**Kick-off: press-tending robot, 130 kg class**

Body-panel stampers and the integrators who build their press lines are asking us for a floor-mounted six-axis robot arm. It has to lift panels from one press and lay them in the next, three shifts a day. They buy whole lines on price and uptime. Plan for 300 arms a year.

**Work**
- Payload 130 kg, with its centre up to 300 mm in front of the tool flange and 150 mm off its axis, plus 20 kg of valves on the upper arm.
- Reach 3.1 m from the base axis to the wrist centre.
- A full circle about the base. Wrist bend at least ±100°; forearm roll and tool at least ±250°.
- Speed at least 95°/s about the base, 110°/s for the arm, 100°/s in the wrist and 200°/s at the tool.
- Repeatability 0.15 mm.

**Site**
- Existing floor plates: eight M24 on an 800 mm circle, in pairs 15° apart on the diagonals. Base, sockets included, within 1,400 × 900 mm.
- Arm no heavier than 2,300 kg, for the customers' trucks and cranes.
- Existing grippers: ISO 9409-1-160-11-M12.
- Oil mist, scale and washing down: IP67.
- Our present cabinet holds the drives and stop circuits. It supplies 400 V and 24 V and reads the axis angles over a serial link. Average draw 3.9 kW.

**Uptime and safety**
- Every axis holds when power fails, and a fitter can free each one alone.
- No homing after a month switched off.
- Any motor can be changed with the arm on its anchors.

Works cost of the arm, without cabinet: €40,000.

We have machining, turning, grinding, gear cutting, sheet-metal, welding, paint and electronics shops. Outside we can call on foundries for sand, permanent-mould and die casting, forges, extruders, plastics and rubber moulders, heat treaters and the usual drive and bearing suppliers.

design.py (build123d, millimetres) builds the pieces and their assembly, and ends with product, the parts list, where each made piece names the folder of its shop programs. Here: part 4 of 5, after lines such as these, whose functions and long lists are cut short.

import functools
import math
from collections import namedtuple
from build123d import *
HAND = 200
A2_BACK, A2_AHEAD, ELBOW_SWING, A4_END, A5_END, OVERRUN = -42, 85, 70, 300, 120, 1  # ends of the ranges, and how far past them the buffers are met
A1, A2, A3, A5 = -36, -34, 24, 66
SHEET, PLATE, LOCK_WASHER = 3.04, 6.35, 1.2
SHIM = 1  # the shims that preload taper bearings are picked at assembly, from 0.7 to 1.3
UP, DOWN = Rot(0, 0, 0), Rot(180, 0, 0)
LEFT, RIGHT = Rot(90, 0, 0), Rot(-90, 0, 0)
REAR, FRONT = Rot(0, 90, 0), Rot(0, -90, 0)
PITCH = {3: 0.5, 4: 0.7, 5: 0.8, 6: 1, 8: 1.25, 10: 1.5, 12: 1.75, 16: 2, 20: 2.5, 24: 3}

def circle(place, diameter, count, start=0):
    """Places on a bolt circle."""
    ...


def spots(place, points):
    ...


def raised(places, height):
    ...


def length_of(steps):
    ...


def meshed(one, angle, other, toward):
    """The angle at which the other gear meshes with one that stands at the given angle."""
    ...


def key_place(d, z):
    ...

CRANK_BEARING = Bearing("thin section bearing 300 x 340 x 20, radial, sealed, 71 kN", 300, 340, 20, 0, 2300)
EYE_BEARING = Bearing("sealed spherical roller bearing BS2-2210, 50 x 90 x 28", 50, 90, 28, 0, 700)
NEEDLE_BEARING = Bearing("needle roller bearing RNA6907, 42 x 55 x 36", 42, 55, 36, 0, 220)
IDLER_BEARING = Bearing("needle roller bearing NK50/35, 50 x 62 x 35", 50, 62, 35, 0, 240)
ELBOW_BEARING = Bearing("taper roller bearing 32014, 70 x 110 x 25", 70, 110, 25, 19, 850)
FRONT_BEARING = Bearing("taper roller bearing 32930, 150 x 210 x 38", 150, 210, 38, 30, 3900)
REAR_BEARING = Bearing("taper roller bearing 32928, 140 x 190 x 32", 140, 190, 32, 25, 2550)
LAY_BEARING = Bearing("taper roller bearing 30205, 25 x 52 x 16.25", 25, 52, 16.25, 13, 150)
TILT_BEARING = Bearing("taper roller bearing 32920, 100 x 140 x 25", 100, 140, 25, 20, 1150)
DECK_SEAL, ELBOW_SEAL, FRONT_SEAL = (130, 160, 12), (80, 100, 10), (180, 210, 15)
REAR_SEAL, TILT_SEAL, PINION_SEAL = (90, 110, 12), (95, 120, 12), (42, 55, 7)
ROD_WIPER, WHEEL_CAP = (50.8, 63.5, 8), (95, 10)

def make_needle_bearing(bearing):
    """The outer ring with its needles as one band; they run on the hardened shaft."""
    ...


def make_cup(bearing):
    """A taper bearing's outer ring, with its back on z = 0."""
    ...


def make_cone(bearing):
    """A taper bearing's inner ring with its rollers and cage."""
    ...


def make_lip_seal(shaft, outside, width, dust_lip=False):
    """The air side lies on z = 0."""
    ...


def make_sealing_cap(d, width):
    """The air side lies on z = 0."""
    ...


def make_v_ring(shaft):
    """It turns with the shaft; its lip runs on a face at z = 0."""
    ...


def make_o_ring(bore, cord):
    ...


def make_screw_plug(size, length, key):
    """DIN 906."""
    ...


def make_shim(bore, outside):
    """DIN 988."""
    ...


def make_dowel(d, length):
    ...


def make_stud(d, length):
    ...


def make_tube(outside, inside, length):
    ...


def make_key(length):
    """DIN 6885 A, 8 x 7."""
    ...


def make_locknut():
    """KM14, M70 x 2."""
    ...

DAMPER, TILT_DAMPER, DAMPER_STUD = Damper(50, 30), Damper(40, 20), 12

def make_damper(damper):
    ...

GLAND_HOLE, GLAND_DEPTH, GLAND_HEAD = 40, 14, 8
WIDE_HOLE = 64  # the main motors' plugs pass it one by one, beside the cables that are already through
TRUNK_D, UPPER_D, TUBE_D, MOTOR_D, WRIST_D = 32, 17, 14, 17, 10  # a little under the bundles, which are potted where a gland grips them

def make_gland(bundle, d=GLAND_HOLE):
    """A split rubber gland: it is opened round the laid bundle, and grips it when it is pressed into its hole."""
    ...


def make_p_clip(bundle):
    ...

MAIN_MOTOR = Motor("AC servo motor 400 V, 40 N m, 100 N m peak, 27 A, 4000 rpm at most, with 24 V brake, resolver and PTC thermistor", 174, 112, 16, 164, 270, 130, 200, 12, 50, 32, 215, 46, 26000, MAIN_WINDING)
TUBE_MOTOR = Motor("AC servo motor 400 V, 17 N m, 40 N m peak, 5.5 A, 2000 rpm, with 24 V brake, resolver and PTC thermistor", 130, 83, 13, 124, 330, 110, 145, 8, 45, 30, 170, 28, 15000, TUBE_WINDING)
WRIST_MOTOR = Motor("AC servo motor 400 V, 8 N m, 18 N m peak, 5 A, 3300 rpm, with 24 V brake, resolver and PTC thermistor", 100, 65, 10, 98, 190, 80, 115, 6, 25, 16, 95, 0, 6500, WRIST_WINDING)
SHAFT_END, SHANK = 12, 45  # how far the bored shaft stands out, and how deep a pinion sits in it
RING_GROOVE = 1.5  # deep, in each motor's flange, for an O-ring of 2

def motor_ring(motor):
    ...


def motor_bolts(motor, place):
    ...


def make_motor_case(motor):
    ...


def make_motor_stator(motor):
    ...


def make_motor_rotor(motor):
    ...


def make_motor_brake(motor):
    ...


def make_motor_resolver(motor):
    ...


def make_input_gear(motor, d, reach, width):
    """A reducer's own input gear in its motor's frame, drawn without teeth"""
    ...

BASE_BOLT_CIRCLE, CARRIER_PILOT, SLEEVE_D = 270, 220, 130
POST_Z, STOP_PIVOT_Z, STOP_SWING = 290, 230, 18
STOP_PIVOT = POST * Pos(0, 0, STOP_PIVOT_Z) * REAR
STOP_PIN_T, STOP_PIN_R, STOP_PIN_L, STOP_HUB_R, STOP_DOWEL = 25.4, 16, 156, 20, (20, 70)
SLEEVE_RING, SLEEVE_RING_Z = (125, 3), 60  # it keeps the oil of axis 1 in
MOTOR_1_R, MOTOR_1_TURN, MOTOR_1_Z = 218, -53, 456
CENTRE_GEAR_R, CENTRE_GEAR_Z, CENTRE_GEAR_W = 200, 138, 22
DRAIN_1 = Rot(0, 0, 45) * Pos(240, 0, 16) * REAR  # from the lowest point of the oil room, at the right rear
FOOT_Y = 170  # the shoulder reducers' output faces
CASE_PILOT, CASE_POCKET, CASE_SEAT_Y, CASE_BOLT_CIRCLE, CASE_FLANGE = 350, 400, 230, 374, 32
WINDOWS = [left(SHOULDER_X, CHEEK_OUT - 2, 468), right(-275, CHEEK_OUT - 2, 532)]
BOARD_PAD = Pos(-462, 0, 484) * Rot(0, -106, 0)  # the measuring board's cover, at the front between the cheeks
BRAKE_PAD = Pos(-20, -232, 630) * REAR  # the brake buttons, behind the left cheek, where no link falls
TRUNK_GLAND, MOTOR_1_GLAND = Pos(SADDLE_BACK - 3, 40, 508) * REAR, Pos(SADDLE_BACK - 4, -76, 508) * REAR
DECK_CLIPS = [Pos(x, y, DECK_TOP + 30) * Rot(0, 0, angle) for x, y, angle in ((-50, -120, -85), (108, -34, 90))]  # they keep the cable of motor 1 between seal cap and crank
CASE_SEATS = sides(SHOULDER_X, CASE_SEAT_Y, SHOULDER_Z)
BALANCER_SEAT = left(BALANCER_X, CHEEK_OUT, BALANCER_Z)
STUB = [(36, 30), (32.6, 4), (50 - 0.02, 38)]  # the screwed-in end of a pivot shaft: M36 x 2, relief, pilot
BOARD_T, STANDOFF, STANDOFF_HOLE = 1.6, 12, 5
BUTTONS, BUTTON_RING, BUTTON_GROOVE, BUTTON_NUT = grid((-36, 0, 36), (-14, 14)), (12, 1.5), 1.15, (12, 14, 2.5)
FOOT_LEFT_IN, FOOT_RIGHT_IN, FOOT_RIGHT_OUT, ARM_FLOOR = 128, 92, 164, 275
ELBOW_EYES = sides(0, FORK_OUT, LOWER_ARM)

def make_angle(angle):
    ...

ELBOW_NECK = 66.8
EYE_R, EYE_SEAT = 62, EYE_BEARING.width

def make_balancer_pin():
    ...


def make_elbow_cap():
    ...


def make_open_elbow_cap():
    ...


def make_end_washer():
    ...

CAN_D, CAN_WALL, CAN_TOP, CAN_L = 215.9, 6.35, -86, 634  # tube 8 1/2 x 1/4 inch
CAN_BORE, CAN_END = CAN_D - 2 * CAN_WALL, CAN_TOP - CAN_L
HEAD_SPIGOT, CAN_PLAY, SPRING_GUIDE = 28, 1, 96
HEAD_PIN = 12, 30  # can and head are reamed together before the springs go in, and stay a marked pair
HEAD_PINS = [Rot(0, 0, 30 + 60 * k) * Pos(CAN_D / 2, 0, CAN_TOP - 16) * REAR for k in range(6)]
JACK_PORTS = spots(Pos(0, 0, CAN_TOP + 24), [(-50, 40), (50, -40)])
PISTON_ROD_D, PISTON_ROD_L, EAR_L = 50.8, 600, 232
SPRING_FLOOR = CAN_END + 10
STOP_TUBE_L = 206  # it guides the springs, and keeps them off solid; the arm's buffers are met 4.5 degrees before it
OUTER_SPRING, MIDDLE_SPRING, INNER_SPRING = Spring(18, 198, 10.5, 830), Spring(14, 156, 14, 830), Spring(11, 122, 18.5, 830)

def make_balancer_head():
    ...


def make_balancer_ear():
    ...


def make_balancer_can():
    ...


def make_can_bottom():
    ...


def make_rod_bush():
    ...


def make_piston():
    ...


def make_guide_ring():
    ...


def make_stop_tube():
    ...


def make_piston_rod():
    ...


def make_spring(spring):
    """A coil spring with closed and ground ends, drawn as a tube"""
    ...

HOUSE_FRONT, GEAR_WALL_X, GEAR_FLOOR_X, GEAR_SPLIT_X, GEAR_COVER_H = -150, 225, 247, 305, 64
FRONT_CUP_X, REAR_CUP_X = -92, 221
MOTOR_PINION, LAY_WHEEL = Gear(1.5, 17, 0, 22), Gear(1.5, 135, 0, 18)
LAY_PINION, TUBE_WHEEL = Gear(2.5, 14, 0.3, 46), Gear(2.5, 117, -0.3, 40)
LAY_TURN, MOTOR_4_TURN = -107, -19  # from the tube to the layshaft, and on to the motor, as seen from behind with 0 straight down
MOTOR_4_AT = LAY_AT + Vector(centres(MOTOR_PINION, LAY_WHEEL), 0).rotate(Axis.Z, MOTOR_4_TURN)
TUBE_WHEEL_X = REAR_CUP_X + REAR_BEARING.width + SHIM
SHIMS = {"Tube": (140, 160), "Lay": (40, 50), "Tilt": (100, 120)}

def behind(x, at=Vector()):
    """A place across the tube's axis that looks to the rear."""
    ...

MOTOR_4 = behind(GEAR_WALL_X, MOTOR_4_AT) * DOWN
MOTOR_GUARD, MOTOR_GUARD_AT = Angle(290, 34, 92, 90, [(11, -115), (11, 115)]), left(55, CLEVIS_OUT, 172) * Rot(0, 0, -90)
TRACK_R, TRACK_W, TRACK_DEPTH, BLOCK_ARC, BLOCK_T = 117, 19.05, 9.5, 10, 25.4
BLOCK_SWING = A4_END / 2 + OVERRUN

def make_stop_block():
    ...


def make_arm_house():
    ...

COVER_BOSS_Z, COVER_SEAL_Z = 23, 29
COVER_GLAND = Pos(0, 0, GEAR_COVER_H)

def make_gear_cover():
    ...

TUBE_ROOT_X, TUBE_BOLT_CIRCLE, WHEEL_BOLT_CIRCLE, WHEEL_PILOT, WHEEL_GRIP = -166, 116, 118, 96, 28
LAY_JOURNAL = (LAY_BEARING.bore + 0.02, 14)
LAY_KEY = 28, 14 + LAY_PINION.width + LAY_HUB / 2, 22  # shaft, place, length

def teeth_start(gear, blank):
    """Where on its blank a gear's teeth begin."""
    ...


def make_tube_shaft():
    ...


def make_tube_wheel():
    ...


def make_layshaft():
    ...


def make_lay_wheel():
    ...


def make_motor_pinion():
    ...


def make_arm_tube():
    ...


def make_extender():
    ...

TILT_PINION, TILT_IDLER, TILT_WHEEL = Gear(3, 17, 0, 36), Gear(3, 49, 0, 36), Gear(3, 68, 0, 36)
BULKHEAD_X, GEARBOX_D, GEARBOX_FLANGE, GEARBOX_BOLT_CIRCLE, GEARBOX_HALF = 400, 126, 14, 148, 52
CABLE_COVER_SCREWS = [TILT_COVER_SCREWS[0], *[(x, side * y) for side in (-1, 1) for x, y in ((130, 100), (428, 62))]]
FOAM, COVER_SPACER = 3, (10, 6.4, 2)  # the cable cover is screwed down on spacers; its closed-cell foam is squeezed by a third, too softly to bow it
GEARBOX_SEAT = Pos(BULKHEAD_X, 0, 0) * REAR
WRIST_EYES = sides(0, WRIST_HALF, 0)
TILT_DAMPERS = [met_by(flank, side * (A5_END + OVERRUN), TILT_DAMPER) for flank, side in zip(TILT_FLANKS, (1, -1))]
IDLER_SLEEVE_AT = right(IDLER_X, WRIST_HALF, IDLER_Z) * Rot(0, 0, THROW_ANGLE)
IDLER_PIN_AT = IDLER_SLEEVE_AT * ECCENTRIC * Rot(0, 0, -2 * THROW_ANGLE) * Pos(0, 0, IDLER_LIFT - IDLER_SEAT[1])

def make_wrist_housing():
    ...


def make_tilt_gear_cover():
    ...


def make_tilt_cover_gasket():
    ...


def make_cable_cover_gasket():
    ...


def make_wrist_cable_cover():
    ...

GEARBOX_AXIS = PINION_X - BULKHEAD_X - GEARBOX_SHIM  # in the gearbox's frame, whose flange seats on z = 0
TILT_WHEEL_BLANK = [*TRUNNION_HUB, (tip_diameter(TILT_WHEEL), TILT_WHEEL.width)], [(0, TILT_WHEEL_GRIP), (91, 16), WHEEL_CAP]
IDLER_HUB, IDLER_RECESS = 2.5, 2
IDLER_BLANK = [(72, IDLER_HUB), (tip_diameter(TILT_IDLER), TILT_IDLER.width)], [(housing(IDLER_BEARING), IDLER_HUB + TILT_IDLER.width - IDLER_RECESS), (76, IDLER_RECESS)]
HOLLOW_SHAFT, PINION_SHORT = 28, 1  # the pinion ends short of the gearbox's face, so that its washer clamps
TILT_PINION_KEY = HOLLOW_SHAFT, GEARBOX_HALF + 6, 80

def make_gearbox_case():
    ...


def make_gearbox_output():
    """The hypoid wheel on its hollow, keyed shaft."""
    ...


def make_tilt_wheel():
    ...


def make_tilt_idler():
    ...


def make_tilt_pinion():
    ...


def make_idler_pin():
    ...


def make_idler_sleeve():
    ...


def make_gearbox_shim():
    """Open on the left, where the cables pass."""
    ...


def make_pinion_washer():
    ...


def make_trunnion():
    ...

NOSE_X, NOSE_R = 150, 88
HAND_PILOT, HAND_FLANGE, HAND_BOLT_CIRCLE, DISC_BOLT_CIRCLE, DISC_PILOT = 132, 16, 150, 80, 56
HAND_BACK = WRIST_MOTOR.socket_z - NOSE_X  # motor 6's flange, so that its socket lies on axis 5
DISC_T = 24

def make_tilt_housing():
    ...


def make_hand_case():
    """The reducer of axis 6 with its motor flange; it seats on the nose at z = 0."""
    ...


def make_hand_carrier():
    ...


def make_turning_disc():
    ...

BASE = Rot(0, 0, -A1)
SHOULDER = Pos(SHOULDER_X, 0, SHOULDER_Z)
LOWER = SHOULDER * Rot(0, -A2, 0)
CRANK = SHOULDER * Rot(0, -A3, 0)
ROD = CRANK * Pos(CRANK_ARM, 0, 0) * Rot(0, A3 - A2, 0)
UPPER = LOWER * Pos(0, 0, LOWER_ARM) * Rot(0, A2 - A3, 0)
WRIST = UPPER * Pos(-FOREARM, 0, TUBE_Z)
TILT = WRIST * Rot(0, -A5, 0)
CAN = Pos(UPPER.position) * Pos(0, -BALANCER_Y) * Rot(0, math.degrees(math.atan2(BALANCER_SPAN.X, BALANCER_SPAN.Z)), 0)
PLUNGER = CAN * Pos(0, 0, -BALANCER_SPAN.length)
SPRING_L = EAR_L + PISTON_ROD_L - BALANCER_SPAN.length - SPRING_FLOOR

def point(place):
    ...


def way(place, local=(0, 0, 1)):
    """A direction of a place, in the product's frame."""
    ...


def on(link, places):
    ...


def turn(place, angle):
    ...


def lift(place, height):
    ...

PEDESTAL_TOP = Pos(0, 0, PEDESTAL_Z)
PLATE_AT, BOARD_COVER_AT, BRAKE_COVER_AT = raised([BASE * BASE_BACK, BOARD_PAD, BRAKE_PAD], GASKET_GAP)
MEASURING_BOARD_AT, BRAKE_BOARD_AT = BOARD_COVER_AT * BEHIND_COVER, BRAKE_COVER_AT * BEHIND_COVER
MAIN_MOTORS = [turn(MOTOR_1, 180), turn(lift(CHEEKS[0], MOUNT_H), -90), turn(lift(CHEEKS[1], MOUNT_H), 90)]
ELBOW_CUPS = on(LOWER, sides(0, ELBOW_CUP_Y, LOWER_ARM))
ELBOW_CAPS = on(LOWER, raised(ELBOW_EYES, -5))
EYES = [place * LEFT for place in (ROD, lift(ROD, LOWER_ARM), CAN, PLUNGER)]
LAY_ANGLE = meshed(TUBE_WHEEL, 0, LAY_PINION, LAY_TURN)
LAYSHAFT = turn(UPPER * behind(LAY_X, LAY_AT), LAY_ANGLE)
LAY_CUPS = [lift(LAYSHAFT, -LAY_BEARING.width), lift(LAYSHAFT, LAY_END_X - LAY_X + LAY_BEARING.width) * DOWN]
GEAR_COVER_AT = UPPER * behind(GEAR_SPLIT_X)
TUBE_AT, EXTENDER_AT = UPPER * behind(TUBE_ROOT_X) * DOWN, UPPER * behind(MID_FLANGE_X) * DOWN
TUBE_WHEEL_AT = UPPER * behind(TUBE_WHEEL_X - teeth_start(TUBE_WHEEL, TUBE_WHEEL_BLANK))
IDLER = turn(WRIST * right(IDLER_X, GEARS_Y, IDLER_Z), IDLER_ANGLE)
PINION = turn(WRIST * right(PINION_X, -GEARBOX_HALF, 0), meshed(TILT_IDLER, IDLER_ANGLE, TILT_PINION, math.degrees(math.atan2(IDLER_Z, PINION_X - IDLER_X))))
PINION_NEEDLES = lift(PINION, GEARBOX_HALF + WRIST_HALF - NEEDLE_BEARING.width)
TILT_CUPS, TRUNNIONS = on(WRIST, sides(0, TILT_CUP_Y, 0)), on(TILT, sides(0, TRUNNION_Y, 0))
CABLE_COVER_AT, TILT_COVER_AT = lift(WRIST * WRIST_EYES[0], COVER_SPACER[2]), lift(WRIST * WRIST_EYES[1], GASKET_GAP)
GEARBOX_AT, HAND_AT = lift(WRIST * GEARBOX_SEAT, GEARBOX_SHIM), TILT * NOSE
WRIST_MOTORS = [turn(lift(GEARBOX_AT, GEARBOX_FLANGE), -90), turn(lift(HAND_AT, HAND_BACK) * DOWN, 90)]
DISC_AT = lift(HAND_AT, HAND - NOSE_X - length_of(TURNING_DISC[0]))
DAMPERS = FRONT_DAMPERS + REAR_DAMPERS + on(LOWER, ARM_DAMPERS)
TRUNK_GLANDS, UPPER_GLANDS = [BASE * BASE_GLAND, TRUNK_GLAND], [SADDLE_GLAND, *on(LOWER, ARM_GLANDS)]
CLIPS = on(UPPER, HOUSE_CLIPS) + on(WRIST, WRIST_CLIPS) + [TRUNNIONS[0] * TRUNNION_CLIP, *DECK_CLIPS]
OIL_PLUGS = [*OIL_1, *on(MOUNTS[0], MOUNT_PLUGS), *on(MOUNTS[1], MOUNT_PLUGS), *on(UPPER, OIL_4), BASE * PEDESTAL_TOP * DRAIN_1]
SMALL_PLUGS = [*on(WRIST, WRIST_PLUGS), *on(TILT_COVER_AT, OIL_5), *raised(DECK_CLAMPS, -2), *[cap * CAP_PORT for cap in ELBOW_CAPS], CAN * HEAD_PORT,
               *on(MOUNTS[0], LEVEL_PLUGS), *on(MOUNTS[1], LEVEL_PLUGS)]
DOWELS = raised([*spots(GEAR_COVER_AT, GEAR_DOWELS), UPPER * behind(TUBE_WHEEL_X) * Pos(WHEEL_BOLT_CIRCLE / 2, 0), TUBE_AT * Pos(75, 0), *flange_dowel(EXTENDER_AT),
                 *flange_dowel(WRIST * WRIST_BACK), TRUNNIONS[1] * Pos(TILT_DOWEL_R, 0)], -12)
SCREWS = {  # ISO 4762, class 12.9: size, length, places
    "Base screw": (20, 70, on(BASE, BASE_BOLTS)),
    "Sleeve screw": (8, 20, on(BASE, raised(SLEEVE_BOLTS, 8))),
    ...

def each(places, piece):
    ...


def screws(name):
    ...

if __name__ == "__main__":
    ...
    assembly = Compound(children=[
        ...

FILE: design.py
        *each(raised(ELBOW_CUPS, ELBOW_BEARING.width), make_locknut()),  # Locknut
        ELBOW_CAPS[0] * make_open_elbow_cap(),  # Open elbow cap-1
        lift(LOWER * ELBOW_EYES[0], 6) * make_v_ring(ELBOW_NECK),  # V-ring-1
        ELBOW_CAPS[1] * make_elbow_cap(),  # Elbow cap-1
        lift(BALANCER_SEAT, -length_of(STUB)) * make_balancer_pin(),  # Balancer pin-1
        *each(raised(EYES[2:], EYE_SEAT / 2), make_end_washer()),  # End washer
        CAN * make_balancer_head(),  # Balancer head-1
        lift(CAN, CAN_END) * make_balancer_can(),  # Balancer can-1
        *each(on(CAN, raised(HEAD_PINS, -HEAD_PIN[1])), make_dowel(*HEAD_PIN)),  # Head pin
        *each(on(CAN, raised(JACK_PORTS, -1)), make_screw_plug(12, 12, 6)),  # Blanking screw
        lift(CAN, CAN_END - 20) * make_can_bottom(),  # Can bottom-1
        lift(CAN, CAN_END - 12) * make_rod_bush(),  # Rod bush-1
        lift(CAN, CAN_END - 12) * DOWN * make_lip_seal(*ROD_WIPER),  # Rod wiper-1
        lift(CAN, SPRING_FLOOR) * make_spring(OUTER_SPRING),  # Outer spring-1
        lift(CAN, SPRING_FLOOR) * make_spring(MIDDLE_SPRING),  # Middle spring-1
        lift(CAN, SPRING_FLOOR) * make_spring(INNER_SPRING),  # Inner spring-1
        PLUNGER * make_balancer_ear(),  # Balancer ear-1
        lift(PLUNGER, EAR_L + 40) * make_stud(24, 80),  # Ear stud-1
        lift(PLUNGER, EAR_L) * make_piston_rod(),  # Piston rod-1
        lift(PLUNGER, EAR_L + PISTON_ROD_L - 20 - STOP_TUBE_L) * make_stop_tube(),  # Stop tube-1
        lift(PLUNGER, EAR_L + PISTON_ROD_L - 20) * make_piston(),  # Piston-1
        lift(PLUNGER, EAR_L + PISTON_ROD_L + 6) * make_guide_ring(),  # Guide ring-1
        UPPER * make_arm_house(),  # Arm house-1
        UPPER * MOTOR_GUARD_AT * make_angle(MOTOR_GUARD),  # Motor guard-1
        GEAR_COVER_AT * make_gear_cover(),  # Gear cover-1

        UPPER * behind(FRONT_CUP_X) * DOWN * make_cup(FRONT_BEARING),  # Front bearing outer ring-1
        UPPER * behind(FRONT_CUP_X) * DOWN * make_cone(FRONT_BEARING),  # Front bearing inner ring-1
        UPPER * behind(REAR_CUP_X) * make_cup(REAR_BEARING),  # Rear bearing outer ring-1
        UPPER * behind(REAR_CUP_X) * make_cone(REAR_BEARING),  # Rear bearing inner ring-1
        UPPER * behind(HOUSE_FRONT + 2) * make_lip_seal(*FRONT_SEAL),  # Front seal-1
        lift(GEAR_COVER_AT, COVER_SEAL_Z + REAR_SEAL[2]) * DOWN * make_lip_seal(*REAR_SEAL),  # Rear seal-1
        UPPER * behind(TUBE_ROOT_X) * make_tube_shaft(),  # Tube shaft-1
        UPPER * behind(TUBE_WHEEL_X - SHIM) * make_shim(*SHIMS["Tube"]),  # Tube shim-1
        TUBE_WHEEL_AT * make_tube_wheel(),  # Tube wheel-1
        UPPER * behind(GEAR_FLOOR_X - TRACK_DEPTH + 0.3) * make_stop_block(),  # Stop block-1
        lift(LAYSHAFT, -LAY_JOURNAL[1]) * make_layshaft(),  # Layshaft-1
        lift(LAYSHAFT, -LAY_JOURNAL[1]) * key_place(*LAY_KEY[:2]) * make_key(LAY_KEY[2]),  # Layshaft key-1
        lift(LAYSHAFT, LAY_PINION.width) * make_lay_wheel(),  # Lay wheel-1
        *each(LAY_CUPS, make_cup(LAY_BEARING)),  # Lay bearing outer ring
        *each(LAY_CUPS, make_cone(LAY_BEARING)),  # Lay bearing inner ring
        lift(LAY_CUPS[1], -SHIM) * make_shim(*SHIMS["Lay"]),  # Lay shim-1
        turn(UPPER * behind(GEAR_WALL_X + SHAFT_END - SHANK, MOTOR_4_AT), meshed(LAY_WHEEL, LAY_ANGLE, MOTOR_PINION, MOTOR_4_TURN)) * make_motor_pinion(),  # Motor pinion-1
        lift(UPPER * MOTOR_4, RING_GROOVE / 2) * make_o_ring(*motor_ring(TUBE_MOTOR)),  # Tube motor O-ring-1
        UPPER * MOTOR_4 * make_motor_case(TUBE_MOTOR),  # Tube motor case-1
        UPPER * MOTOR_4 * make_motor_stator(TUBE_MOTOR),  # Tube motor stator-1
        UPPER * MOTOR_4 * make_motor_rotor(TUBE_MOTOR),  # Tube motor rotor-1
        UPPER * MOTOR_4 * make_motor_brake(TUBE_MOTOR),  # Tube motor brake-1
        UPPER * MOTOR_4 * make_motor_resolver(TUBE_MOTOR),  # Tube motor resolver-1
        TUBE_AT * make_arm_tube(),  # Arm tube-1
        EXTENDER_AT * make_extender(),  # Extender-1
        WRIST * make_wrist_housing(),  # Wrist housing-1
        WRIST * WRIST_EYES[0] * make_cable_cover_gasket(),  # Cable cover gasket-1
        *each(spots(WRIST * WRIST_EYES[0], CABLE_COVER_SCREWS), make_tube(*COVER_SPACER)),  # Cover spacer
        WRIST * WRIST_EYES[1] * make_tilt_cover_gasket(),  # Tilt cover gasket-1
        CABLE_COVER_AT * make_wrist_cable_cover(),  # Wrist cable cover-1
        TILT_COVER_AT * make_tilt_gear_cover(),  # Tilt gear cover-1
        GEARBOX_AT * make_gearbox_case(),  # Gearbox case-1
        WRIST * GEARBOX_SEAT * make_gearbox_shim(),  # Gearbox shim-1
        lift(PINION, GEARBOX_HALF) * make_gearbox_output(),  # Gearbox output-1
        WRIST_MOTORS[0] * make_input_gear(WRIST_MOTOR, 19, GEARBOX_FLANGE - GEARBOX_AXIS - 47.5, 60),  # Gearbox input-1
        lift(PINION, PINION_SHORT) * make_tilt_pinion(),  # Tilt pinion-1
        lift(PINION, PINION_SHORT) * key_place(*TILT_PINION_KEY[:2]) * make_key(TILT_PINION_KEY[2]),  # Pinion key-1
        PINION * DOWN * make_pinion_washer(),  # Pinion washer-1
        lift(IDLER, -teeth_start(TILT_IDLER, IDLER_BLANK)) * make_tilt_idler(),  # Tilt idler-1
        WRIST * IDLER_PIN_AT * make_idler_pin(),  # Idler pin-1
        WRIST * IDLER_SLEEVE_AT * make_idler_sleeve(),  # Idler sleeve-1
        lift(IDLER, TILT_IDLER.width - IDLER_RECESS - IDLER_BEARING.width) * make_needle_bearing(IDLER_BEARING),  # Idler bearing-1
        PINION_NEEDLES * make_needle_bearing(NEEDLE_BEARING),  # Needle bearing-1
        lift(PINION_NEEDLES, -PINION_SEAL[2]) * make_lip_seal(*PINION_SEAL),  # Pinion seal-1
        *each(raised(TILT_CUPS, -TILT_SEAL[2] - 0.5), make_lip_seal(*TILT_SEAL)),  # Tilt seal
        *each(TILT_CUPS, make_cup(TILT_BEARING)),  # Tilt bearing outer ring
        *each(TILT_CUPS, make_cone(TILT_BEARING)),  # Tilt bearing inner ring
        TILT * make_tilt_housing(),  # Tilt housing-1
        lift(TILT_CUPS[0], TILT_BEARING.width) * make_shim(*SHIMS["Tilt"]),  # Tilt shim-1
        TRUNNIONS[0] * make_trunnion(),  # Trunnion-1
        TRUNNIONS[1] * make_tilt_wheel(),  # Tilt wheel-1
        lift(TRUNNIONS[1], length_of(TILT_WHEEL_BLANK[0])) * DOWN * make_sealing_cap(*WHEEL_CAP),  # Wheel cap-1
        *each(raised(WRIST_MOTORS, RING_GROOVE / 2), make_o_ring(*motor_ring(WRIST_MOTOR))),  # Wrist motor O-ring
        *each(WRIST_MOTORS, make_motor_case(WRIST_MOTOR)),  # Wrist motor case
        *each(WRIST_MOTORS, make_motor_stator(WRIST_MOTOR)),  # Wrist motor stator
        *each(WRIST_MOTORS, make_motor_rotor(WRIST_MOTOR)),  # Wrist motor rotor
        *each(WRIST_MOTORS, make_motor_brake(WRIST_MOTOR)),  # Wrist motor brake
        *each(WRIST_MOTORS, make_motor_resolver(WRIST_MOTOR)),  # Wrist motor resolver
        HAND_AT * make_hand_case(),  # Hand case-1
        HAND_AT * make_hand_carrier(),  # Hand carrier-1
        WRIST_MOTORS[1] * make_input_gear(WRIST_MOTOR, 18, 33, 13),  # Hand input gear-1
        DISC_AT * make_turning_disc(),  # Turning disc-1
        *each(DAMPERS, make_damper(DAMPER)),  # Damper
        *each(on(WRIST, TILT_DAMPERS), make_damper(TILT_DAMPER)),  # Tilt damper
        *each(DOWELS, make_dowel(8, 20)),  # Dowel
        *each(raised(OIL_PLUGS, -4), make_screw_plug(20, 10, 10)),  # Oil plug
        *each(SMALL_PLUGS, make_screw_plug(10, 8, 5)),  # Small plug
        *each(TRUNK_GLANDS, make_gland(TRUNK_D, WIDE_HOLE)),  # Trunk gland
        *each(UPPER_GLANDS, make_gland(UPPER_D)),  # Arm gland
        MOTOR_1_GLAND * make_gland(MOTOR_D, WIDE_HOLE),  # Motor gland-1
        GEAR_COVER_AT * COVER_GLAND * make_gland(TUBE_D),  # Tube gland-1
        CLIPS[0] * make_p_clip(UPPER_D),  # Elbow clip-1
        *each(CLIPS[1:3], make_p_clip(TUBE_D)),  # Tube clip
        *each(CLIPS[3:5], make_p_clip(WRIST_D)),  # Wrist clip
        *each(DECK_CLIPS, make_p_clip(MOTOR_D)),  # Deck clip
        *screws("Base screw"),  # Base screw
        *screws("Sleeve screw"),  # Sleeve screw
        *screws("Rear cover screw"),  # Rear cover screw
        *screws("Plate screw"),  # Plate screw
        *screws("Socket screw"),  # Socket screw
        *screws("Earth screw"),  # Earth screw
        *screws("Ring screw"),  # Ring screw
        *screws("Case screw"),  # Case screw
        *screws("Carrier screw"),  # Carrier screw
        *screws("Clamp ring screw"),  # Clamp ring screw
        *screws("Mount screw"),  # Mount screw
        *screws("Main motor screw"),  # Main motor screw
        *screws("Board cover screw"),  # Board cover screw
        *screws("Brake cover screw"),  # Brake cover screw
        *screws("Board screw"),  # Board screw
        *screws("Guard screw"),  # Guard screw
        *screws("Rod pin screw"),  # Rod pin screw
        *screws("End screw"),  # End screw
        *screws("Piston screw"),  # Piston screw
        *screws("Gear cover screw"),  # Gear cover screw
        *screws("Tube motor screw"),  # Tube motor screw
        *screws("Tube wheel screw"),  # Tube wheel screw
        *screws("Tube screw"),  # Tube screw
        *screws("Flange screw"),  # Flange screw
        *screws("Gearbox screw"),  # Gearbox screw
        *screws("Wrist motor screw"),  # Wrist motor screw
        *screws("Pinion screw"),  # Pinion screw
        *screws("Trunnion screw"),  # Trunnion screw
        *screws("Tilt wheel screw"),  # Tilt wheel screw
        *screws("Idler screw"),  # Idler screw
        *screws("Tilt cover screw"),  # Tilt cover screw
        *screws("Cable cover screw"),  # Cable cover screw
        *screws("Hand screw"),  # Hand screw
        *screws("Disc screw"),  # Disc screw
        *screws("Clip screw"),  # Clip screw
    ])

    def copies(name, first, last):
        return [f"{name}-{k}" for k in range(first, last + 1)]

    def one(*names, number=1):
        return [f"{name}-{number}" for name in names]

    def all_screws(*names):
        return [copy for name in names for copy in copies(name, 1, len(SCREWS[name][2]))]

    def motor(name, number=1, parts=("case", "stator", "brake", "resolver")):
        return [f"{name} motor {part}-{number}" for part in parts]

    def outer(name, number=1):
        return f"{name} bearing outer ring-{number}"

    def inner(name, number=1):
        return f"{name} bearing inner ring-{number}"

    # ------------------------------------------------------------ pieces
    WHITE = "#eeeeea paint"

    def made(material, finish, *names):
        return {name: {"folder": name.lower().replace(" ", "_"), "material": material, "finish": finish} for name in names}

    def bought(name, material, finish, grams, threads=None):
        return {"bought": name, "material": material, "finish": finish, "grams": round(grams, 1), **({"threads": threads} if threads else {})}

    def threads(places, d, depth, pitch=None, male=False):
        return [{"male": male, "d": d, "pitch": pitch or PITCH[d], "from": point(place), "to": point(lift(place, -depth))} for place in places]

    TURNTABLE = "hollow cycloidal reducer 190:1 with main bearings, 7000 N m rated, 17500 N m peak, 590 x 173"
    SHOULDER_REDUCER = "cycloidal reducer 183:1 with main bearings, 7000 N m rated, 17500 N m peak, 396 x 135"
    GEARBOX = "hypoid gearbox 40:1, hollow shaft 28, 300 N m rated, 650 N m peak"
    HAND_REDUCER = "cycloidal reducer 81:1 with main bearings and motor flange, 600 N m rated, 1500 N m peak, 166 x 81"
    BEARINGS = {"Crank": CRANK_BEARING, "Eye": EYE_BEARING, "Elbow": ELBOW_BEARING, "Front": FRONT_BEARING, "Rear": REAR_BEARING, "Lay": LAY_BEARING, "Tilt": TILT_BEARING}
    SEALS = {"Elbow": ELBOW_SEAL, "Front": FRONT_SEAL, "Rear": REAR_SEAL, "Tilt": TILT_SEAL, "Pinion": PINION_SEAL}
    MOTORS = {"Main": MAIN_MOTOR, "Tube": TUBE_MOTOR, "Wrist": WRIST_MOTOR}
    O_RINGS = {"Mount": (CASE_POCKET, 3), "Sleeve": SLEEVE_RING, "Button": BUTTON_RING, **{f"{name} motor": motor_ring(size) for name, size in MOTORS.items()}}
    SPRINGS = "Outer spring", "Middle spring", "Inner spring"
    MOTOR_PARTS = {"case": ("aluminium", WHITE, 0.24), "stator": ("electrical steel and copper", "copper", 0.38), "rotor": ("steel", "bright steel", 0.24),
                   "brake": ("steel", "zinc steel", 0.12), "resolver": ("steel", "blackened steel", 0.02)}
    pieces = {
        **made("ductile iron", WHITE, "Base", "Frame", "Motor mount", "Lower arm", "Crank", "Parallel rod", "Balancer head", "Balancer ear", "Arm house", "Arm tube", "Extender", "Wrist housing", "Tilt housing"),
        **made("aluminium A356", WHITE, "Gear cover", "Tilt gear cover", "Wrist cable cover"),
        **made("case-hardening steel 16MnCr5", "ground steel", "Motor pinion", "Lay wheel", "Layshaft", "Tube wheel", "Tilt pinion", "Tilt idler", "Tilt wheel", "Idler pin", "Idler sleeve"),
        **made("alloy steel 42CrMo4", "bright steel", "Tube shaft", "Elbow shaft", "Balancer pin", "Trunnion"),
        **made("alloy steel 42CrMo4", WHITE, "Rod pin", "Pin sleeve"),
        **made("alloy steel 42CrMo4", "blackened steel", "Turning disc"),
        **made("steel C45", "blackened steel", "Cable sleeve", "Piston", "Pinion washer", "Clamp ring"),
        **made("steel C45", WHITE, "Elbow cap", "Open elbow cap", "End washer"),
        **made("structural steel S355", WHITE, "Balancer can", "Can bottom"),
        **made("wear steel 450 HB", WHITE, "Stop pin"),
        **made("wear steel 450 HB", "bright steel", "Stop block"),
        **made("brass C260", "brass", "Gearbox shim"),
        **made("structural steel S355", "blackened steel", "Stop tube"),
        **made("hardened shaft steel", "black chrome", "Piston rod"),
        **made("spring steel", "blackened steel", *SPRINGS),
        **made("phosphor bronze", "bronze", "Rod bush"),
        **made("acetal (POM)", "white plastic", "Guide ring", "Sleeve liner"),
        **made("acetal (POM)", "black plastic", "Seal cap"),
        **made("mild steel S235", WHITE, "Rear cover", "Board cover", "Brake cover", "Cable guard", "Motor guard"),
        **made("mild steel S235", "zinc steel", "Connection plate"),
        **made("rubber NBR", "black rubber", "Rear cover gasket", "Plate gasket", "Board cover gasket", "Brake cover gasket", "Tilt cover gasket", "Window plug"),
        **made("foam", "black rubber", "Cable cover gasket"),
        **made("FR4", "green plastic", "Measuring board", "Brake board"),
        "Turntable carrier": bought(TURNTABLE, "alloy steel", WHITE, 100000, threads(circle(DOWN, BASE_BOLT_CIRCLE, 12), 20, 38) + threads([DRAIN_1], 20, 18, 1.5)),
        "Turntable case": bought(TURNTABLE, "alloy steel", WHITE, 90000),
        "Turntable centre gear": bought(TURNTABLE, "alloy steel", "ground steel", 12000),
        "Turntable input gear": bought(TURNTABLE, "alloy steel", "ground steel", 500),
        "Shoulder case": bought(SHOULDER_REDUCER, "alloy steel", WHITE, 27000),
        "Shoulder carrier": bought(SHOULDER_REDUCER, "alloy steel", "ground steel", 52000),
        "Shoulder input gear": bought(SHOULDER_REDUCER, "alloy steel", "ground steel", 300),
        "Gearbox case": bought(GEARBOX, "aluminium", "aluminium", 5500, threads(motor_bolts(WRIST_MOTOR, Pos(0, 0, GEARBOX_FLANGE)), 6, 12)),
        "Gearbox output": bought(GEARBOX, "alloy steel", "ground steel", 1700),
        "Gearbox input": bought(GEARBOX, "alloy steel", "ground steel", 200),
        "Hand case": bought(HAND_REDUCER, "alloy steel", WHITE, 4400, threads(motor_bolts(WRIST_MOTOR, Pos(0, 0, HAND_BACK) * DOWN), 6, 12)),
        "Hand carrier": bought(HAND_REDUCER, "alloy steel", "ground steel", 3600, threads(circle(Pos(0, 0, HAND - NOSE_X - DISC_T), DISC_BOLT_CIRCLE, 12), 8, 16)),
        "Hand input gear": bought(HAND_REDUCER, "alloy steel", "ground steel", 70),
        **{f"{name} motor {part}": bought(size.name, material, finish, share * size.grams)
           for name, size in MOTORS.items() for part, (material, finish, share) in MOTOR_PARTS.items()},
        **{f"{name} bearing {ring} ring": bought(size.name, "bearing steel 100Cr6", "ground steel", share * size.grams) for name, size in BEARINGS.items() for ring, share in (("outer", 0.4), ("inner", 0.6))},
        **{f"{name} seal": bought("rotary shaft seal {} x {} x {}, type A, nbr".format(*size), "rubber NBR", "black rubber", size[0]) for name, size in SEALS.items()},
        **{f"{name} gland": bought(f"split rubber cable gland for a hole of {hole}, bundle {d}", "rubber NBR", "black rubber", grams)
           for name, d, hole, grams in (("Trunk", TRUNK_D, WIDE_HOLE, 70), ("Arm", UPPER_D, GLAND_HOLE, 25), ("Motor", MOTOR_D, WIDE_HOLE, 80), ("Tube", TUBE_D, GLAND_HOLE, 25))},
        **{f"{name} clip": bought(f"rubber-lined cable clamp for a bundle of {d}, M6", "zinc steel", "black rubber", 14) for name, d in (("Elbow", UPPER_D), ("Tube", TUBE_D), ("Wrist", WRIST_D), ("Deck", MOTOR_D))},
        **{name: {"bought": f"ISO4762 M{size}x{length}"} for name, (size, length, _) in SCREWS.items()},
        "Stop pivot": bought("hardened and ground dowel pin ISO 8734 {} x {}, 60 HRC".format(*STOP_DOWEL), "bearing steel 100Cr6", "ground steel", 170),
        "Head pin": {"bought": "ISO2338 {}x{}".format(*HEAD_PIN)},
        "Dowel": {"bought": "ISO2338 8x20"},
        "Ear stud": {"bought": "ROD M24x80"},
        "Standoff": bought(f"blind press-in board spacer with knurled foot, M3, for a hole of {STANDOFF_HOLE}, {STANDOFF} long", "zinc steel", "zinc steel", 1.1, threads([Pos(0, 0, STANDOFF)], 3, 5)),
        **{f"{name} O-ring": {"bought": "ORING {}x{}".format(*size)} for name, size in O_RINGS.items()},
        **{f"{name} shim": bought("shim ring {} x {} x {}, steel, DIN 988".format(*size, SHIM), "steel strip, cold rolled", "bright steel", 0.00785 * make_shim(*size).volume) for name, size in SHIMS.items()},
        **{f"{name} bearing": bought(size.name, "bearing steel 100Cr6", "ground steel", size.grams) for name, size in (("Needle", NEEDLE_BEARING), ("Idler", IDLER_BEARING))},
        "Deck seal": bought("rotary shaft seal {} x {} x {}, type AS with dust lip, nbr".format(*DECK_SEAL), "rubber NBR", "black rubber", 130),
        "V-ring": bought("V-ring shaft seal V-65A, nbr", "rubber NBR", "black rubber", 5),
        "Cover spacer": bought("spacer ring {} x {} x {}, stainless".format(*COVER_SPACER), "stainless steel 304", "bright steel", 0.7),
        "Wheel cap": bought("sealing end cap {} x {}, nbr on steel".format(*WHEEL_CAP), "rubber NBR", "black rubber", 70),
        "Rod wiper": bought("rod wiper seal {} x {} x {}, metal-cased, nbr".format(*ROD_WIPER), "rubber NBR", "black rubber", 18),
        "Layshaft key": bought("parallel key DIN6885 A 8 x 7 x 22, steel C45", "steel C45", "bright steel", 9),
        "Pinion key": bought("parallel key DIN6885 A 8 x 7 x 80, steel C45", "steel C45", "bright steel", 34),
        "Circlip": {**bought("bore circlip DIN 472 90 x 3", "spring steel", "blackened steel", 35), "flexible": True},
        "Locknut": bought("shaft locknut KM14, M70 x 2", "steel C45", "bright steel", 240, threads([Pos(0, 0, 12)], 70, 12, 2)),
        **{name: bought("polyurethane stop buffer {} x {}, 92 Shore A, with stud M8".format(*size), "rubber", "black rubber", grams, threads([UP], 8, DAMPER_STUD, male=True))
           for name, size, grams in (("Damper", DAMPER, 95), ("Tilt damper", TILT_DAMPER, 45))},
        "Oil plug": bought("taper oil plug M20x1.5 to DIN 906", "mild steel S235", "zinc steel", 20, threads([UP], 20, 10, 1.5, True)),
        "Blanking screw": bought("threaded blanking plug M12 x 12 with hexagon socket and sealing coat", "mild steel S235", "zinc steel", 9, threads([UP], 12, 12, male=True)),
        "Small plug": bought("taper oil plug M10x1 to DIN 906", "mild steel S235", "zinc steel", 4, threads([UP], 10, 8, 1, True)),
        "Power socket": bought("heavy-duty modular bulkhead socket 24B with flange gasket, 500 V: 12 crimp contacts of 40 A for 10 mm2, 18 of 16 A, 2 PE", "aluminium", "grey paint", 420),
        "Signal socket": bought("M23 signal panel socket with seal, 9 crimp contacts, 7 A", "brass", "nickel", 45, threads([UP], 20, 12, 1.5, True)),
        "Socket nut": bought("hex lock nut M20x1.5, 24 across flats, 3 high", "brass", "nickel", 5, threads([Pos(0, 0, 3)], 20, 3, 1.5)),
        "Earth lock washer": bought("spring lock washer M5, DIN 127 B, 5.1 x 9.2 x 1.2", "spring steel", "zinc steel", 0.4),
        "Brake button": bought("sealed panel push button M12x0.75 with board pins, 48 V 4 A", "PA6", "black plastic", 5, threads([Pos(0, 0, STANDOFF + 3)], 12, SHEET + 3, 0.75, True)),
        "Button nut": bought("hex panel nut M12x0.75, 14 across flats, 2.5 high", "brass", "nickel", 1.2, threads([Pos(0, 0, BUTTON_NUT[2])], 12, BUTTON_NUT[2], 0.75)),
    }
    pieces["Balancer pin"]["threads"] = threads([Pos(0, 0, STUB[0][1])], *STUB[0], 2, True)
    pieces["Frame"]["threads"] = threads([lift(BALANCER_SEAT, -41)], 36, 35, 2)

    # ------------------------------------------------------------ what moves as one
    bodies = {
        "base": ["Base-1"],
        "stop pin": ["Stop pin-1"],
        "frame": [*one("Frame", "Turntable case", "Deck seal", "Board cover gasket", "Board cover", "Brake cover gasket", "Brake cover", "Measuring board", "Brake board", "Balancer pin", "Motor gland", "Arm gland"), *copies("Deck clip", 1, 2), *copies("Clip screw", 6, 7),
                  *one("Trunk gland", "End washer", "End screw", number=2), inner("Eye", 4), *copies("Standoff", 1, 10), *copies("Brake button", 1, 6), *copies("Button nut", 1, 6), *copies("Oil plug", 1, 6),
                  *copies("Button O-ring", 1, 6), *copies("Main motor O-ring", 1, 3), *copies("Small plug", 8, 9), *copies("Small plug", 13, 16), *copies("Damper", 1, 6),
                  *[copy for k in (1, 2) for copy in one("Window plug", "Shoulder case", "Mount O-ring", "Motor mount", number=k)], *motor("Main", 1), *motor("Main", 2), *motor("Main", 3),
                  *all_screws("Ring screw", "Case screw", "Mount screw", "Main motor screw", "Board cover screw", "Brake cover screw", "Board screw")],
        "centre gear": ["Turntable centre gear-1"],
        "rotor 1": ["Main motor rotor-1", "Turntable input gear-1"],
        "rotor 2": ["Main motor rotor-2", "Shoulder input gear-1"],
        "rotor 3": ["Main motor rotor-3", "Shoulder input gear-2"],
        "lower arm": [*one("Lower arm", "Shoulder carrier", "Cable guard", "Elbow cap", "Open elbow cap"), *copies("Carrier screw", 1, 12), *copies("Guard screw", 1, 2), *copies("Elbow seal", 1, 2),
                      *[outer(name, k) for name in ("Crank", "Elbow") for k in (1, 2)], *copies("Damper", 7, 8), *copies("Small plug", 10, 11), *copies("Arm gland", 2, 3)],
        "crank": [*one("Crank", "Clamp ring", "Rod pin", "Pin sleeve", "Rod pin screw"), *all_screws("Clamp ring screw"),
                  "Shoulder carrier-2", *copies("Carrier screw", 13, 24), inner("Crank"), inner("Crank", 2), inner("Eye")],
        "rod": ["Parallel rod-1", outer("Eye"), outer("Eye", 2), *copies("Circlip", 1, 2)],
        "arm house": [*one("Arm house", "Motor guard", "Gear cover", "Front seal", "Rear seal", "Elbow shaft", "End washer", "End screw", "Tube gland", "Elbow clip", "Tube clip"),
                      *one("V-ring", "Lay shim", "Tube motor O-ring"),
                      *one("Rod pin", "Pin sleeve", "Rod pin screw", number=2), *copies("Locknut", 1, 2), *copies("Dowel", 1, 2), *copies("Oil plug", 7, 8), *copies("Guard screw", 3, 4), *copies("Clip screw", 1, 2),
                      inner("Elbow"), inner("Elbow", 2), inner("Eye", 2), inner("Eye", 3), outer("Front"), outer("Rear"), outer("Lay"), outer("Lay", 2), *motor("Tube"), *all_screws("Gear cover screw", "Tube motor screw")],
        "can": [*one("Balancer head", "Balancer can", "Can bottom", "Rod bush", "Rod wiper", *SPRINGS), *copies("Head pin", 1, 6), *copies("Blanking screw", 1, 2), "Small plug-12", outer("Eye", 3), "Circlip-3"],
        "plunger": [*one("Balancer ear", "Ear stud", "Piston rod", "Stop tube", "Piston", "Guide ring", "Piston screw"), outer("Eye", 4), "Circlip-4"],
        "stop block": ["Stop block-1"],
        "rotor 4": one("Tube motor rotor", "Motor pinion"),
        "layshaft": [*one("Layshaft", "Layshaft key", "Lay wheel"), inner("Lay"), inner("Lay", 2)],
        "forearm": [*one("Tube shaft", "Tube wheel", "Arm tube", "Extender", "Wrist housing", "Wrist cable cover", "Tilt gear cover", "Gearbox case", "Idler pin", "Wrist clip"), *copies("Tilt damper", 1, 2), "Tube clip-2", *copies("Clip screw", 3, 4),
                    inner("Front"), inner("Rear"), "Needle bearing-1", outer("Tilt"), outer("Tilt", 2), *copies("Tilt seal", 1, 2), *copies("Dowel", 3, 6), *copies("Small plug", 1, 7),
                    *one("Tube shim", "Gearbox shim", "Idler screw", "Pinion seal", "Wrist motor O-ring", "Cable cover gasket", "Tilt cover gasket", "Idler sleeve"), *copies("Cover spacer", 1, 5),
                    *motor("Wrist"), *copies("Wrist motor screw", 1, 4), *all_screws("Tube wheel screw", "Tube screw", "Flange screw", "Gearbox screw", "Tilt cover screw", "Cable cover screw")],
        "rotor 5": one("Wrist motor rotor", "Gearbox input"),
        "tilt pinion": one("Tilt pinion", "Gearbox output", "Pinion key", "Pinion washer", "Pinion screw"),
        "tilt idler": one("Tilt idler", "Idler bearing"),
        "tilt": [*one("Tilt housing", "Trunnion", "Tilt shim", "Tilt wheel", "Hand case"), "Dowel-7", inner("Tilt"), inner("Tilt", 2), *motor("Wrist", 2), *copies("Wrist motor screw", 5, 8),
                 "Wrist motor O-ring-2", "Wheel cap-1", "Wrist clip-2", "Clip screw-5", *all_screws("Trunnion screw", "Tilt wheel screw", "Hand screw")],
        "rotor 6": ["Wrist motor rotor-2", "Hand input gear-1"],
        "disc": [*one("Turning disc", "Hand carrier"), *all_screws("Disc screw")],
    }

    PRESSED = {  # what is pressed into or onto each piece
        "Base-1": ["Stop pivot-1", "Trunk gland-1"],
        "Frame-1": ["Deck seal-1", "Trunk gland-2", "Motor gland-1", "Arm gland-1", *copies("Window plug", 1, 2)],
        "Cable sleeve-1": ["Sleeve liner-1"],
        "Board cover-1": copies("Standoff", 1, 6),
        "Brake cover-1": copies("Standoff", 7, 10),
        "Lower arm-1": [outer("Elbow"), outer("Elbow", 2), *copies("Elbow seal", 1, 2), "Elbow cap-1", "Open elbow cap-1", *copies("Arm gland", 2, 3)],
        "Crank-1": ["Rod pin-1", inner("Crank"), inner("Crank", 2)],
        "Parallel rod-1": [outer("Eye"), outer("Eye", 2)],
        "Balancer head-1": [outer("Eye", 3), *copies("Head pin", 1, 6)],
        "Balancer can-1": copies("Head pin", 1, 6),
        "Balancer ear-1": [outer("Eye", 4)],
        "Balancer pin-1": [inner("Eye", 4)],
        "Elbow shaft-1": [inner("Elbow"), inner("Elbow", 2), inner("Eye", 3), "V-ring-1"],
        "Can bottom-1": ["Rod bush-1", "Rod wiper-1"],
        "Piston-1": ["Stop tube-1"],
        "Arm house-1": ["Elbow shaft-1", "Rod pin-2", outer("Front"), outer("Rear"), outer("Lay"), "Front seal-1", *copies("Dowel", 1, 2)],
        "Gear cover-1": [outer("Lay", 2), "Rear seal-1", "Tube gland-1"],
        "Tube shaft-1": [inner("Front"), inner("Rear"), *copies("Dowel", 3, 4)],
        "Layshaft-1": [inner("Lay"), inner("Lay", 2), "Lay wheel-1"],
        "Arm tube-1": ["Dowel-5"],
        "Wrist housing-1": ["Dowel-6", "Pinion seal-1", "Needle bearing-1", outer("Tilt"), outer("Tilt", 2), *copies("Tilt seal", 1, 2)],
        "Tilt idler-1": ["Idler bearing-1"],
        "Tilt housing-1": ["Dowel-7"],
        "Trunnion-1": [inner("Tilt")],
        "Tilt wheel-1": [inner("Tilt", 2), "Wheel cap-1"],
        **{bodies[f"rotor {k}"][0]: bodies[f"rotor {k}"][1:] for k in range(1, 7)},
    }
    EYE_HOLDERS = ["Parallel rod-1", "Parallel rod-1", "Balancer head-1", "Balancer ear-1"]
    joins = [*[[copy, holder, "press"] for holder, held in PRESSED.items() for copy in held],
             *[[f"Circlip-{k}", holder, "snap"] for k, holder in enumerate(EYE_HOLDERS, 1)],
             ["Guide ring-1", "Piston-1", "snap"],
             *[[button, "Brake board-1", "solder"] for button in copies("Brake button", 1, 6)],
             ["Can bottom-1", "Balancer can-1", "weld"]]  # a single-bevel MAG butt weld all round, in two passes on a turning fixture, crack-tested and ground flush

    # ------------------------------------------------------------ joints and drives
    def hinge(name, fixed, moving, place, axis=None, **more):
        return {"name": name, "type": "hinge", "on": fixed, "moves": moving, "at": point(place), "axis": axis or way(place), **more}

    def couple(follower, driver, ratio, between, **more):
        return {"follows": follower, "drive": driver, "ratio": ratio, "between": between, **more}

    def drive(axis, name, number, rated, peak, speed):
        return {"joint": f"axis {axis}", "by": motor(name, number, ("stator", "rotor")), "rated": rated, "peak": peak, "speed": speed, "brake": True}

    NOD = [0, -1, 0]
    PISTON_TOP = SPRING_FLOOR + SPRING_L + 34
    STROKE = [PISTON_TOP - CAN_TOP + HEAD_SPIGOT, SPRING_L - 20 - STOP_TUBE_L - 24]
    joints = [  # the controller ends the ranges; just past them, axes 1 to 5 meet their stops
        hinge("axis 1", "base", "frame", lift(PEDESTAL_TOP, 80), range=[-180 - A1, 180 - A1]),
        hinge("axis 2", "frame", "lower arm", SHOULDER, NOD, range=[A2_BACK - A2, A2_AHEAD - A2]),
        hinge("axis 3", "frame", "crank", CASE_SEATS[1], NOD, range=[-20 - A3, 120 - A3], after={"axis 2": 50 - A2}),  # in truth the controller keeps the arms 20 to 160 degrees apart
        hinge("elbow", "lower arm", "arm house", UPPER, NOD),
        hinge("rod eye", "crank", "rod", ROD, NOD),
        hinge("axis 4", "arm house", "forearm", UPPER * behind(0), way(TUBE_AT), range=[-A4_END, A4_END]),
        hinge("axis 5", "forearm", "tilt", WRIST, NOD, range=[-A5_END - A5, A5_END - A5]),
        hinge("axis 6", "tilt", "disc", HAND_AT, range=[-300, 300]),
        hinge("balancer eye", "arm house", "can", CAN, NOD),
        {"name": "balancer stroke", "type": "slide", "on": "can", "moves": "plunger", "at": point(lift(CAN, CAN_END)), "axis": way(CAN * DOWN), "range": STROKE},
        hinge("stop pin", "base", "stop pin", BASE * STOP_PIVOT, range=[-STOP_SWING, STOP_SWING]),
        hinge("stop block", "arm house", "stop block", UPPER * behind(GEAR_FLOOR_X), way(TUBE_AT), range=[-BLOCK_SWING, BLOCK_SWING]),
        hinge("centre gear", "frame", "centre gear", lift(PEDESTAL_TOP, CENTRE_GEAR_Z)),
        *[hinge(f"rotor {k}", "frame", f"rotor {k}", place) for k, place in enumerate(MAIN_MOTORS, 1)],
        hinge("layshaft", "arm house", "layshaft", LAYSHAFT, way(TUBE_AT)),
        hinge("rotor 4", "arm house", "rotor 4", UPPER * MOTOR_4),
        hinge("tilt idler", "forearm", "tilt idler", IDLER, NOD),
        hinge("tilt pinion", "forearm", "tilt pinion", PINION_NEEDLES, NOD),
        hinge("rotor 5", "forearm", "rotor 5", WRIST_MOTORS[0]),
        hinge("rotor 6", "tilt", "rotor 6", WRIST_MOTORS[1]),
    ]

    couples = [
        couple("centre gear", "axis 1", 17.1, one("Turntable centre gear", "Turntable carrier"), unit=True),
        couple("rotor 1", "centre gear", -CENTRE_GEAR_R / (MOTOR_1_R - CENTRE_GEAR_R), one("Turntable input gear", "Turntable centre gear"), unit=True),
        couple("rotor 2", "axis 2", 183, one("Shoulder input gear", "Shoulder carrier"), unit=True),
        couple("rotor 3", "axis 3", -183, one("Shoulder input gear", "Shoulder carrier", number=2), unit=True),
        couple("layshaft", "axis 4", -TUBE_WHEEL.teeth / LAY_PINION.teeth, one("Layshaft", "Tube wheel")),
        couple("rotor 4", "layshaft", -LAY_WHEEL.teeth / MOTOR_PINION.teeth, one("Motor pinion", "Lay wheel")),
        couple("tilt idler", "axis 5", -TILT_WHEEL.teeth / TILT_IDLER.teeth, one("Tilt idler", "Tilt wheel")),
        couple("tilt pinion", "tilt idler", -TILT_IDLER.teeth / TILT_PINION.teeth, one("Tilt pinion", "Tilt idler")),
        couple("rotor 5", "tilt pinion", 40, one("Gearbox input", "Gearbox output"), unit=True),
        couple("rotor 6", "axis 6", -81, one("Hand input gear", "Hand carrier"), unit=True),
    ]
    # motor torque x ratio x 0.85, or x 0.95 for the spur gears of axis 4
    drives = [drive(1, "Main", 1, 6450, 16150, 110), drive(2, "Main", 2, 6220, 15550, 130), drive(3, "Main", 3, 6220, 15550, 130),
              drive(4, "Tube", 1, 1070, 2500, 150), drive(5, "Wrist", 1, 1080, 2400, 120), drive(6, "Wrist", 2, 550, 1200, 240)]

    # ------------------------------------------------------------ order of assembly
    def put(names, place, travel):
        return {"put": [names] if isinstance(names, str) else names, "from": way(place), "travel": travel}

    def put_each(name, first, places, travel):
        return [put(f"{name}-{k}", place, travel) for k, place in enumerate(places, first)]

    def screw_in(name, first=1, last=None, reach=20):
        _, length, places = SCREWS[name]
        return put(copies(name, first, last or len(places)), places[first - 1], length + reach)

    def flange_screws(first):
        places = enumerate(SCREWS["Flange screw"][2][first - 1:first + 11], first)
        return [{"put": [f"Flange screw-{k}"], "path": [way(place, (0, 0, 60)), way(place, (260, 0, 0))]} for k, place in places]

    def bearing(name, number, place, travel=90):  # in truth a taper bearing's cup is pressed in first, and its cone follows with the shaft
        return put([outer(name, number), inner(name, number)], place, travel)

    def group(name, first, *steps):
        return {"group": name, "steps": [{"put": [first] if isinstance(first, str) else first}, *steps]}

    def whole_motor(name, number=1):
        return motor(name, number, MOTOR_PARTS)

    def fit_motor(name, number, place, reach=20):  # in truth the input gear is shrunk into the motor's shaft on the bench, and comes and goes with the motor
        return [put(f"{name} motor O-ring-{number}", place, 40), put(whole_motor(name, number), place, 60), screw_in(f"{name} motor screw", 4 * number - 3, 4 * number, reach)]

    def eye(number):
        return [bearing("Eye", number, LEFT), put(f"Circlip-{number}", LEFT, 30)]

    def shoulder_drive(k, side):  # the carrier is drawn up first, so that the case settles in its pilot's play
        return [put(one("Shoulder case", "Shoulder carrier", "Shoulder input gear", number=k), side, 150), screw_in("Carrier screw", 12 * k - 11, 12 * k), screw_in("Case screw", 16 * k - 15, 16 * k, 40),
                put(f"Mount O-ring-{k}", side, 90), put(f"Motor mount-{k}", side, 100), screw_in("Mount screw", 16 * k - 15, 16 * k),
                *fit_motor("Main", k + 1, side), put(copies("Oil plug", 2 * k + 1, 2 * k + 2) + copies("Small plug", 2 * k + 11, 2 * k + 12), side, 40)]

    def elbow_side(k, side, cap):
        return [put(f"Elbow seal-{k}", side, 230), bearing("Elbow", k, side, 220), put(f"Locknut-{k}", side, 200), put(cap, side, 180), put(f"Small plug-{9 + k}", side, 20)]

    BACK, AHEAD = GEAR_COVER_AT, TUBE_AT
    order = [
        {"put": ["Base-1"]}, put("Stop pin-1", UP, 100), put("Stop pivot-1", BASE * STOP_PIVOT, 90),
        group("turntable", "Frame-1", put(one("Turntable case", "Turntable carrier", "Turntable centre gear", "Turntable input gear"), DOWN, 120),
              screw_in("Ring screw", reach=60)),
        group("sleeve", "Cable sleeve-1", put("Sleeve O-ring-1", UP, 200)),
        put("@turntable", UP, 160), screw_in("Base screw", reach=200), put("@sleeve", DOWN, 440), screw_in("Sleeve screw", reach=200),
        put("Deck seal-1", UP, 40), put("Seal cap-1", UP, 40), put("Sleeve liner-1", UP, 330), put("Oil plug-9", OIL_PLUGS[8], 30), put(copies("Oil plug", 1, 2) + copies("Small plug", 8, 9), UP, 40),
        *put_each("Damper", 1, DAMPERS[:6], 30), put(["Arm gland-1", *copies("Deck clip", 1, 2)], UP, 40), screw_in("Clip screw", 6, 7),
        group("lower arm", "Lower arm-1", *put_each("Arm gland", 2, UPPER_GLANDS[1:], 40), *put_each("Damper", 7, DAMPERS[6:], 30), put("Cable guard-1", LOWER, 40), screw_in("Guard screw", 1, 2),
              {"put": ["Crank-1"], "path": [[0, FOOT_RIGHT_IN - FOOT_Y - 2, 0], way(LOWER, (450, 0, 0))]}, bearing("Crank", 1, RIGHT), bearing("Crank", 2, RIGHT),
              put("Clamp ring-1", RIGHT, 30), screw_in("Clamp ring screw")),
        put("@lower arm", UP, 600), *shoulder_drive(1, LEFT), *shoulder_drive(2, RIGHT),
        group("layshaft", "Layshaft-1", put("Layshaft key-1", LAYSHAFT * REAR, 20), bearing("Lay", 1, AHEAD)),
        group("motor 4", whole_motor("Tube"), put("Motor pinion-1", BACK, 60), put("Tube motor O-ring-1", BACK, 120)),
        group("gear cover", "Gear cover-1", put(one("Rear seal", "Lay shim"), AHEAD, 60), put("Tube gland-1", BACK, 30)),
        group("arm house", "Arm house-1", bearing("Front", 1, AHEAD), put("Front seal-1", AHEAD, 40), put("Tube shaft-1", AHEAD, 430), bearing("Rear", 1, BACK), put(copies("Dowel", 1, 3), BACK, 80),
              put(one("Tube shim", "Stop block"), BACK, 80), put("@layshaft", BACK, 130), put("Tube wheel-1", BACK, 110), screw_in("Tube wheel screw", reach=80), put("Lay wheel-1", BACK, 80), bearing("Lay", 2, BACK),
              put("Motor guard-1", LEFT, 240), screw_in("Guard screw", 3, 4),
              put(one("Elbow clip", "Tube clip"), LEFT, 30), screw_in("Clip screw", 1, 2), put(copies("Oil plug", 7, 8), AHEAD, 30), put("@motor 4", AHEAD, 130), screw_in("Tube motor screw"),
              put("@gear cover", BACK, 70), screw_in("Gear cover screw", reach=50)),
        put("@arm house", LOWER, 260), put("Elbow shaft-1", LEFT, 400), *elbow_side(1, LEFT, "Open elbow cap-1"), *elbow_side(2, RIGHT, "Elbow cap-1"),
        group("rod", "Parallel rod-1", *eye(1), *eye(2)), put("@rod", CRANK * REAR, 160),
        put(copies("Rod pin", 1, 2), RIGHT, 130), put(copies("Pin sleeve", 1, 2), LEFT, 70), screw_in("Rod pin screw"),
        group("plunger", "Piston-1", put("Guide ring-1", CAN, 30), put("Stop tube-1", CAN * DOWN, 30), put("Piston rod-1", CAN * DOWN, 270), screw_in("Piston screw")),
        group("balancer", "Balancer can-1", put("Can bottom-1", CAN * DOWN, 50), put("Rod bush-1", CAN, 680), put(one(*SPRINGS), CAN, 650), put("@plunger", CAN, 780),
              put("Balancer head-1", CAN, 50), *put_each("Head pin", 1, on(CAN, HEAD_PINS), 40), put("Small plug-12", CAN, 20), put("Rod wiper-1", CAN * DOWN, 130),
              put("Ear stud-1", CAN * DOWN, 60), put("Balancer ear-1", CAN * DOWN, 60), *eye(3), *eye(4)),
        # in truth the balancer is closed under a press, and goes on with the lower arm upright, set to the pins' span by its two jacking screws
        put("V-ring-1", LEFT, 170), put("Balancer pin-1", LEFT, 90), put("@balancer", LEFT, 140), put(copies("End washer", 1, 2), LEFT, 30), screw_in("End screw"), put(copies("Blanking screw", 1, 2), CAN, 110),
        put("Dowel-4", AHEAD, 30), put("Arm tube-1", AHEAD, 40), screw_in("Tube screw", reach=400), put("Dowel-5", AHEAD, 30), put("Extender-1", AHEAD, 30), *flange_screws(1),
        group("drive 5", one("Gearbox case", "Gearbox output", "Gearbox input"), *fit_motor("Wrist", 1, BACK)),
        group("drive 6", one("Hand case", "Hand carrier", "Hand input gear"), *fit_motor("Wrist", 2, WRIST_MOTORS[1])),
        group("tilt", "Tilt housing-1", put("@drive 6", HAND_AT, 260), screw_in("Hand screw"), put("Turning disc-1", HAND_AT, 30), screw_in("Disc screw")),
        group("tilt pinion", "Tilt pinion-1", put("Pinion key-1", PINION * REAR, 20)),
        group("tilt idler", "Tilt idler-1", put("Idler bearing-1", RIGHT, 50)),
        group("wrist", "Wrist housing-1", *put_each("Small plug", 1, SMALL_PLUGS[:5], 20), *put_each("Tilt damper", 1, on(WRIST, TILT_DAMPERS), 20),
              put("Dowel-6", BACK, 30), put("Gearbox shim-1", BACK, 120), put("@drive 5", BACK, 300),
              put("Pinion seal-1", RIGHT, 50), put("Needle bearing-1", RIGHT, 50), put("@tilt pinion", RIGHT, 180), put("Pinion washer-1", LEFT, 80), screw_in("Pinion screw", reach=70),
              screw_in("Gearbox screw", reach=200), put("@tilt", AHEAD, 280), *put_each("Tilt seal", 1, TILT_CUPS, 50),
              bearing("Tilt", 1, LEFT), bearing("Tilt", 2, RIGHT), put("Dowel-7", RIGHT, 70), put("Tilt shim-1", LEFT, 20), put("Trunnion-1", LEFT, 60), screw_in("Trunnion screw"),
              put("Tilt wheel-1", RIGHT, 90), screw_in("Tilt wheel screw", reach=40), put("Wheel cap-1", RIGHT, 20), put("@tilt idler", RIGHT, 50),
              put("Idler sleeve-1", RIGHT, 50), put("Idler pin-1", RIGHT, 110), screw_in("Idler screw", reach=30),
              put("Tilt cover gasket-1", RIGHT, 50), put("Tilt gear cover-1", RIGHT, 50), screw_in("Tilt cover screw", reach=40), put(copies("Small plug", 6, 7), RIGHT, 20),
              put(["Tube clip-2", *copies("Wrist clip", 1, 2)], LEFT, 50), screw_in("Clip screw", 3, 5, 40)),
        put("@wrist", AHEAD, 130), *flange_screws(13),
        group("sockets", "Connection plate-1", put(one("Power socket", "Signal socket"), PLATE_AT, 30), screw_in("Socket screw"), put(one("Socket nut", "Earth lock washer"), PLATE_AT * DOWN, 20), screw_in("Earth screw", 1, 1)),
        put("Earth lock washer-2", UP, 200), screw_in("Earth screw", 2, 2, 200), put("Plate gasket-1", PLATE_AT, 20), put("@sockets", PLATE_AT, 40), screw_in("Plate screw"),
        put("Trunk gland-1", TRUNK_GLANDS[0], 30), put(["Trunk gland-2", "Motor gland-1"], REAR, 30), *put_each("Window plug", 1, WINDOWS, 30),
        # in truth the buttons are soldered once their nuts are tight
        group("brake board", "Brake board-1", put(copies("Brake button", 1, 6), BRAKE_PAD, 20), put(copies("Button O-ring", 1, 6), BRAKE_PAD, 20)),
        group("brake unit", "Brake cover-1", put(copies("Standoff", 7, 10), BRAKE_PAD, 20), put("@brake board", BRAKE_BOARD_AT, 30), put(copies("Button nut", 1, 6), BRAKE_PAD, 20), screw_in("Board screw", 7, 10)),
        put("Brake cover gasket-1", BRAKE_PAD, 20), put("@brake unit", BRAKE_PAD, 50), screw_in("Brake cover screw"), *fit_motor("Main", 1, UP, MAIN_MOTOR.length),
        group("measuring unit", "Board cover-1", put(copies("Standoff", 1, 6), BOARD_PAD, 20), put("Measuring board-1", MEASURING_BOARD_AT, 20), screw_in("Board screw", 1, 6)),
        put("Board cover gasket-1", BOARD_PAD, 20), put("@measuring unit", BOARD_PAD, 60), screw_in("Board cover screw"),
        put("Rear cover gasket-1", UP, 20), put("Rear cover-1", UP, 20), screw_in("Rear cover screw"),
        put("Cable cover gasket-1", LEFT, 50), put(copies("Cover spacer", 1, 5), LEFT, 50), put("Wrist cable cover-1", LEFT, 50), screw_in("Cable cover screw", reach=40),
    ]
